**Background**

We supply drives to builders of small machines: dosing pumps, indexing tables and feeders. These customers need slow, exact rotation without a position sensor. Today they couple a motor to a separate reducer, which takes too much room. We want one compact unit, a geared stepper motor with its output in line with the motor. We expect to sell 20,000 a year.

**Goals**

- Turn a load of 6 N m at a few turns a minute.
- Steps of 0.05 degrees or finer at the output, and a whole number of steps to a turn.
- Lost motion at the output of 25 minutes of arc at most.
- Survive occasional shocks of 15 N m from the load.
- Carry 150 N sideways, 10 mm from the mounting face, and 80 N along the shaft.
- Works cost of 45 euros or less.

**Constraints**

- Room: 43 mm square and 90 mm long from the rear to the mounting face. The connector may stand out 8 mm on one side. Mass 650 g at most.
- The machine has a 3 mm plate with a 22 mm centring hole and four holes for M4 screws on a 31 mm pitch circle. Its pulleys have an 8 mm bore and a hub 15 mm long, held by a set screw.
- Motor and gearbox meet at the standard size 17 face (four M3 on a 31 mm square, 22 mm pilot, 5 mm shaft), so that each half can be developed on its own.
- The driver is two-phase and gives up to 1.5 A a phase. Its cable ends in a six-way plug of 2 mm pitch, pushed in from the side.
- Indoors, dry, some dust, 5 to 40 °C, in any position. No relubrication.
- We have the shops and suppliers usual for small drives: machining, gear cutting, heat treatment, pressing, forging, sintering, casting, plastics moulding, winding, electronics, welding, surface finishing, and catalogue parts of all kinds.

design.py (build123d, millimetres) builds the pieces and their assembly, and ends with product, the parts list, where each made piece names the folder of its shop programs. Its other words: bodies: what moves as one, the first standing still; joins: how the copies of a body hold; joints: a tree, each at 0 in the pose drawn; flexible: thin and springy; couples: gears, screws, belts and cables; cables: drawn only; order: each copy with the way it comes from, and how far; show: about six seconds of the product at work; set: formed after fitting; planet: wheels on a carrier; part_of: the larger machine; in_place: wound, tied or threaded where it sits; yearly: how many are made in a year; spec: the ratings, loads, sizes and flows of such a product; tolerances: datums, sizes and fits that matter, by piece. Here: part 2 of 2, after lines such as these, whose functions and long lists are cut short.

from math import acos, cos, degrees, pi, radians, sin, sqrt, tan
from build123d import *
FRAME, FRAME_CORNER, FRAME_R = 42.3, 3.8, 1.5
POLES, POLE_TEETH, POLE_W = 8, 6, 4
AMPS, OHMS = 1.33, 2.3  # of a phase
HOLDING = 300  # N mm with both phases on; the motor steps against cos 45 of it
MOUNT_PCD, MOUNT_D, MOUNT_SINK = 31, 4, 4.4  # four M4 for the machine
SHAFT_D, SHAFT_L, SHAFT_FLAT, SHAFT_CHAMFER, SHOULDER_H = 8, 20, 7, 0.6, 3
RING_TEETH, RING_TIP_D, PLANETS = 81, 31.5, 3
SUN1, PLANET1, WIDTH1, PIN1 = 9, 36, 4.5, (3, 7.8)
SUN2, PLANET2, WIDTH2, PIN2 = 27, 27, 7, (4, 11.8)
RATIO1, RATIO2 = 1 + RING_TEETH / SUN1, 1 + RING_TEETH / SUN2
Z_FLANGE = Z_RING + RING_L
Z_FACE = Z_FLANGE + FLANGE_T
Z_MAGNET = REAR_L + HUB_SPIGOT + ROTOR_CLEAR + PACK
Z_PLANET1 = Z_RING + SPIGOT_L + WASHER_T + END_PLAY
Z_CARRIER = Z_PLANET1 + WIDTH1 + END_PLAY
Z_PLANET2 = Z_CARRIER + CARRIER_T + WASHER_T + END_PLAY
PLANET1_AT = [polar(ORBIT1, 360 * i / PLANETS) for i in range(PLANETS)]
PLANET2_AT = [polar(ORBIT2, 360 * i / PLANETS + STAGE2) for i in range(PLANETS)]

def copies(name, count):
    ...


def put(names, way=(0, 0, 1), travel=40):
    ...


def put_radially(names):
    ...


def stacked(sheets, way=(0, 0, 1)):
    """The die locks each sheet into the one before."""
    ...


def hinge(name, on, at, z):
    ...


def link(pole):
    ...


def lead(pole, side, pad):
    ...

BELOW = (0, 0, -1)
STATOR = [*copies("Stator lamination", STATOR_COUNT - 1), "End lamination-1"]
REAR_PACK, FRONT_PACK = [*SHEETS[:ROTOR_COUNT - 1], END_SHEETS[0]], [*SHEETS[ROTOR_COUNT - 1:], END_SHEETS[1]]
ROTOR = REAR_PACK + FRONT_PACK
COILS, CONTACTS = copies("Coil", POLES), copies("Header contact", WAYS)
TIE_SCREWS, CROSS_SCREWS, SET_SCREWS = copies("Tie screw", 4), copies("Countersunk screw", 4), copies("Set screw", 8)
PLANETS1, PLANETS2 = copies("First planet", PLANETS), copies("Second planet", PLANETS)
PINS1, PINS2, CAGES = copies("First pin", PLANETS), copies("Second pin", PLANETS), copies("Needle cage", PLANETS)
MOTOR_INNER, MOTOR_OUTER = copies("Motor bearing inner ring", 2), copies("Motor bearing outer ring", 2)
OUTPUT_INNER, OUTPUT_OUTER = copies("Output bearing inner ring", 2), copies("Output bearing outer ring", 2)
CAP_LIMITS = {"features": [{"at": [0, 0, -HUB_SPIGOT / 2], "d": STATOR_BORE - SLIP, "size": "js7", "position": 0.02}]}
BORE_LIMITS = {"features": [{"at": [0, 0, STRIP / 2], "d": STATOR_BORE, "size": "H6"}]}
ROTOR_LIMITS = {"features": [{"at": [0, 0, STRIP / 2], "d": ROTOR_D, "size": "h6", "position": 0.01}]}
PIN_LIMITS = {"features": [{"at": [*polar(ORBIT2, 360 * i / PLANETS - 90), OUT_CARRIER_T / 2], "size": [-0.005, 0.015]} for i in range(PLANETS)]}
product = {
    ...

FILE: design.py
    "joins": [
        *[[a, b, "press"] for pack in (STATOR, REAR_PACK, FRONT_PACK) for a, b in zip(pack, pack[1:])],
        *[[coil, insulator, "tie"] for coil in COILS for insulator in ("Rear insulator-1", "Front insulator-1")],
        ["Rear insulator-1", "Board-1", "stake"],
        *[[contact, "Board-1", "solder"] for contact in CONTACTS],
        *[[name, "Motor shaft-1", "press"] for name in [*ROTOR, *MOTOR_INNER, "Pinion-1"]],
        ["Magnet-1", "Motor shaft-1", "glue"],
        *[[name, "Carrier-1", "press"] for name in [*PINS1, "Second sun-1"]],
        *[[name, "Output shaft-1", "press"] for name in PINS2 + OUTPUT_INNER],
        *[[name, "Output flange-1", "glue"] for name in OUTPUT_OUTER],  # anaerobic retaining compound, oil-proof, for 150 C
        ["Snap ring-1", "Output flange-1", "snap"],
        ["Circlip-1", "Output shaft-1", "snap"],
        # these screws hold by their threads, which an adhesive only locks
        *[[name, part, "glue"] for names, part in ((TIE_SCREWS, "Front cap-1"), (CROSS_SCREWS, "Motor plate-1"), (SET_SCREWS, "Ring gear-1")) for name in names],
    ],

    "joints": [
        hinge("rotor", "frame", (0, 0), Z_MAGNET),
        hinge("carrier", "frame", (0, 0), Z_CARRIER),  # it has no bearing, and floats on the teeth of both stages
        hinge("output", "frame", (0, 0), Z_FLANGE),
        *[hinge(name.lower(), "carrier", at, Z_PLANET1) for name, at in zip(PLANETS1, PLANET1_AT)],
        *[hinge(name.lower(), "output", at, Z_PLANET2) for name, at in zip(PLANETS2, PLANET2_AT)],
    ],
    "couples": [
        {"follows": "carrier", "drive": "rotor", "ratio": 1 / RATIO1, "between": [PLANETS1[0], "Pinion-1"], "planet": True},
        {"follows": "output", "drive": "carrier", "ratio": 1 / RATIO2, "between": [PLANETS2[0], "Second sun-1"], "planet": True},
        *[{"follows": name.lower(), "drive": "carrier", "ratio": -RING_TEETH / PLANET1, "between": [name, "Ring gear-1"], "planet": True} for name in PLANETS1],
        *[{"follows": name.lower(), "drive": "output", "ratio": -RING_TEETH / PLANET2, "between": [name, "Ring gear-1"], "planet": True} for name in PLANETS2],
    ],
    # Phase A is the even poles in series and phase B the odd ones, each wound in alternate senses
    "cables": [*[link(pole) for pole in range(POLES - 2)], lead(-2, 1, 0), lead(-1, 1, 1), lead(0, -1, 2), lead(1, -1, 3)],
    "order": [
        {"group": "header", "steps": [{"put": ["Board-1"]}, put(["Header-1", *CONTACTS])]},
        {"group": "stator", "steps": [
            *stacked(STATOR),  # the stack is blackened, and its bore honed, as one
            put("Front insulator-1"), put("Rear insulator-1", BELOW),
            *[{"put": [coil], "in_place": "wound"} for coil in COILS],
            put("@header", BELOW)]},
        {"group": "rear pack", "steps": stacked(REAR_PACK)},
        {"group": "front pack", "steps": stacked(FRONT_PACK, BELOW)},
        {"group": "rotor", "steps": [
            # the press holds both packs by their index holes, on pins that stand in line
            {"put": ["Motor shaft-1"]}, put("@rear pack", BELOW), put("Magnet-1"), put("@front pack"),
            # the teeth are then ground true to the journals, and washed
            put([MOTOR_INNER[0], MOTOR_OUTER[0]], BELOW), put([MOTOR_INNER[1], MOTOR_OUTER[1]]),
            put("Pinion-1")]},  # the shaft's rear end stands on the anvil; the front cap's hole later passes over the sleeve
        {"group": "carrier", "steps": [{"put": ["Carrier-1"]}, put(PINS1, BELOW), put("Second sun-1"), put("Thrust washer-2")]},
        {"group": "shaft", "steps": [{"put": ["Output shaft-1"]}, put(PINS2, BELOW), put([OUTPUT_INNER[0], OUTPUT_OUTER[0]]), put("Spacer-1")]},
        # pins and teeth are packed with lithium grease as they go in
        {"group": "gearbox", "steps": [
            {"put": ["Output flange-1"]}, put("Snap ring-1"),
            # the outer rings slide in wet; pressing the front inner ring down to the spacer preloads the pair against the snap ring
            put("@shaft", BELOW), put([OUTPUT_INNER[1], OUTPUT_OUTER[1]]), put("Shim-1"), put("Circlip-1"),
            # the compound then cures at 40 C, in a fixture that holds the shaft true to the flange's spigot
            put("Ring gear-1", BELOW), *put_radially(SET_SCREWS[:4]),
            put(CAGES, BELOW), put(PLANETS2, BELOW), put("@carrier", BELOW), put(PLANETS1, BELOW), put("Thrust washer-1", BELOW),
            put("Adapter-1", BELOW), *put_radially(SET_SCREWS[4:])]},
        {"put": ["Rear cap-1"]}, put("Wave washer-1"), put("@stator"), put("@rotor"), put("Front cap-1"),
        put(TIE_SCREWS, BELOW),  # the closed motor is then magnetised
        put("Motor plate-1"), put(copies("Lock washer", 4)), put(copies("Plate screw", 4)),
        put("@gearbox"), *put_radially(CROSS_SCREWS),
    ],
    "tolerances": {"Rear cap": CAP_LIMITS, "Front cap": CAP_LIMITS, "Stator lamination": BORE_LIMITS, "End lamination": BORE_LIMITS,
                   "Rotor lamination": ROTOR_LIMITS, "Rotor end lamination": ROTOR_LIMITS, "Output shaft": PIN_LIMITS},
    "show": [{"move": {"rotor": 360 * RATIO1 * RATIO2}, "seconds": 6, "steady": True}],
    "spec": {
        "size": [None, FRAME, Z_FACE + SHAFT_L], "grams": 550, "volts": round(AMPS * OHMS, 1), "watts": round(2 * AMPS ** 2 * OHMS, 1),
        "mates": [["Front cap-1", "NEMA 17"], ["Output flange-1", f"PCD {MOUNT_PCD}"]],
        "work": [{"drive": "rotor", "by": "motor", "out": "output", "travel": 360 / (RATIO1 * RATIO2), "newtons": 7000, "rated": round(HOLDING * cos(pi / 4))}],
        "loads": [{"joint": "output", "newton_metres": 15},
                  {"on": "Output shaft-1", "newtons": 150, "way": [1, 0, 0], "at": [0, 0, Z_FACE + SHAFT_L / 2]},
                  {"on": "Output shaft-1", "newtons": 80, "way": [0, 0, -1], "at": [0, 0, Z_FACE + SHAFT_L]}],
    },
}
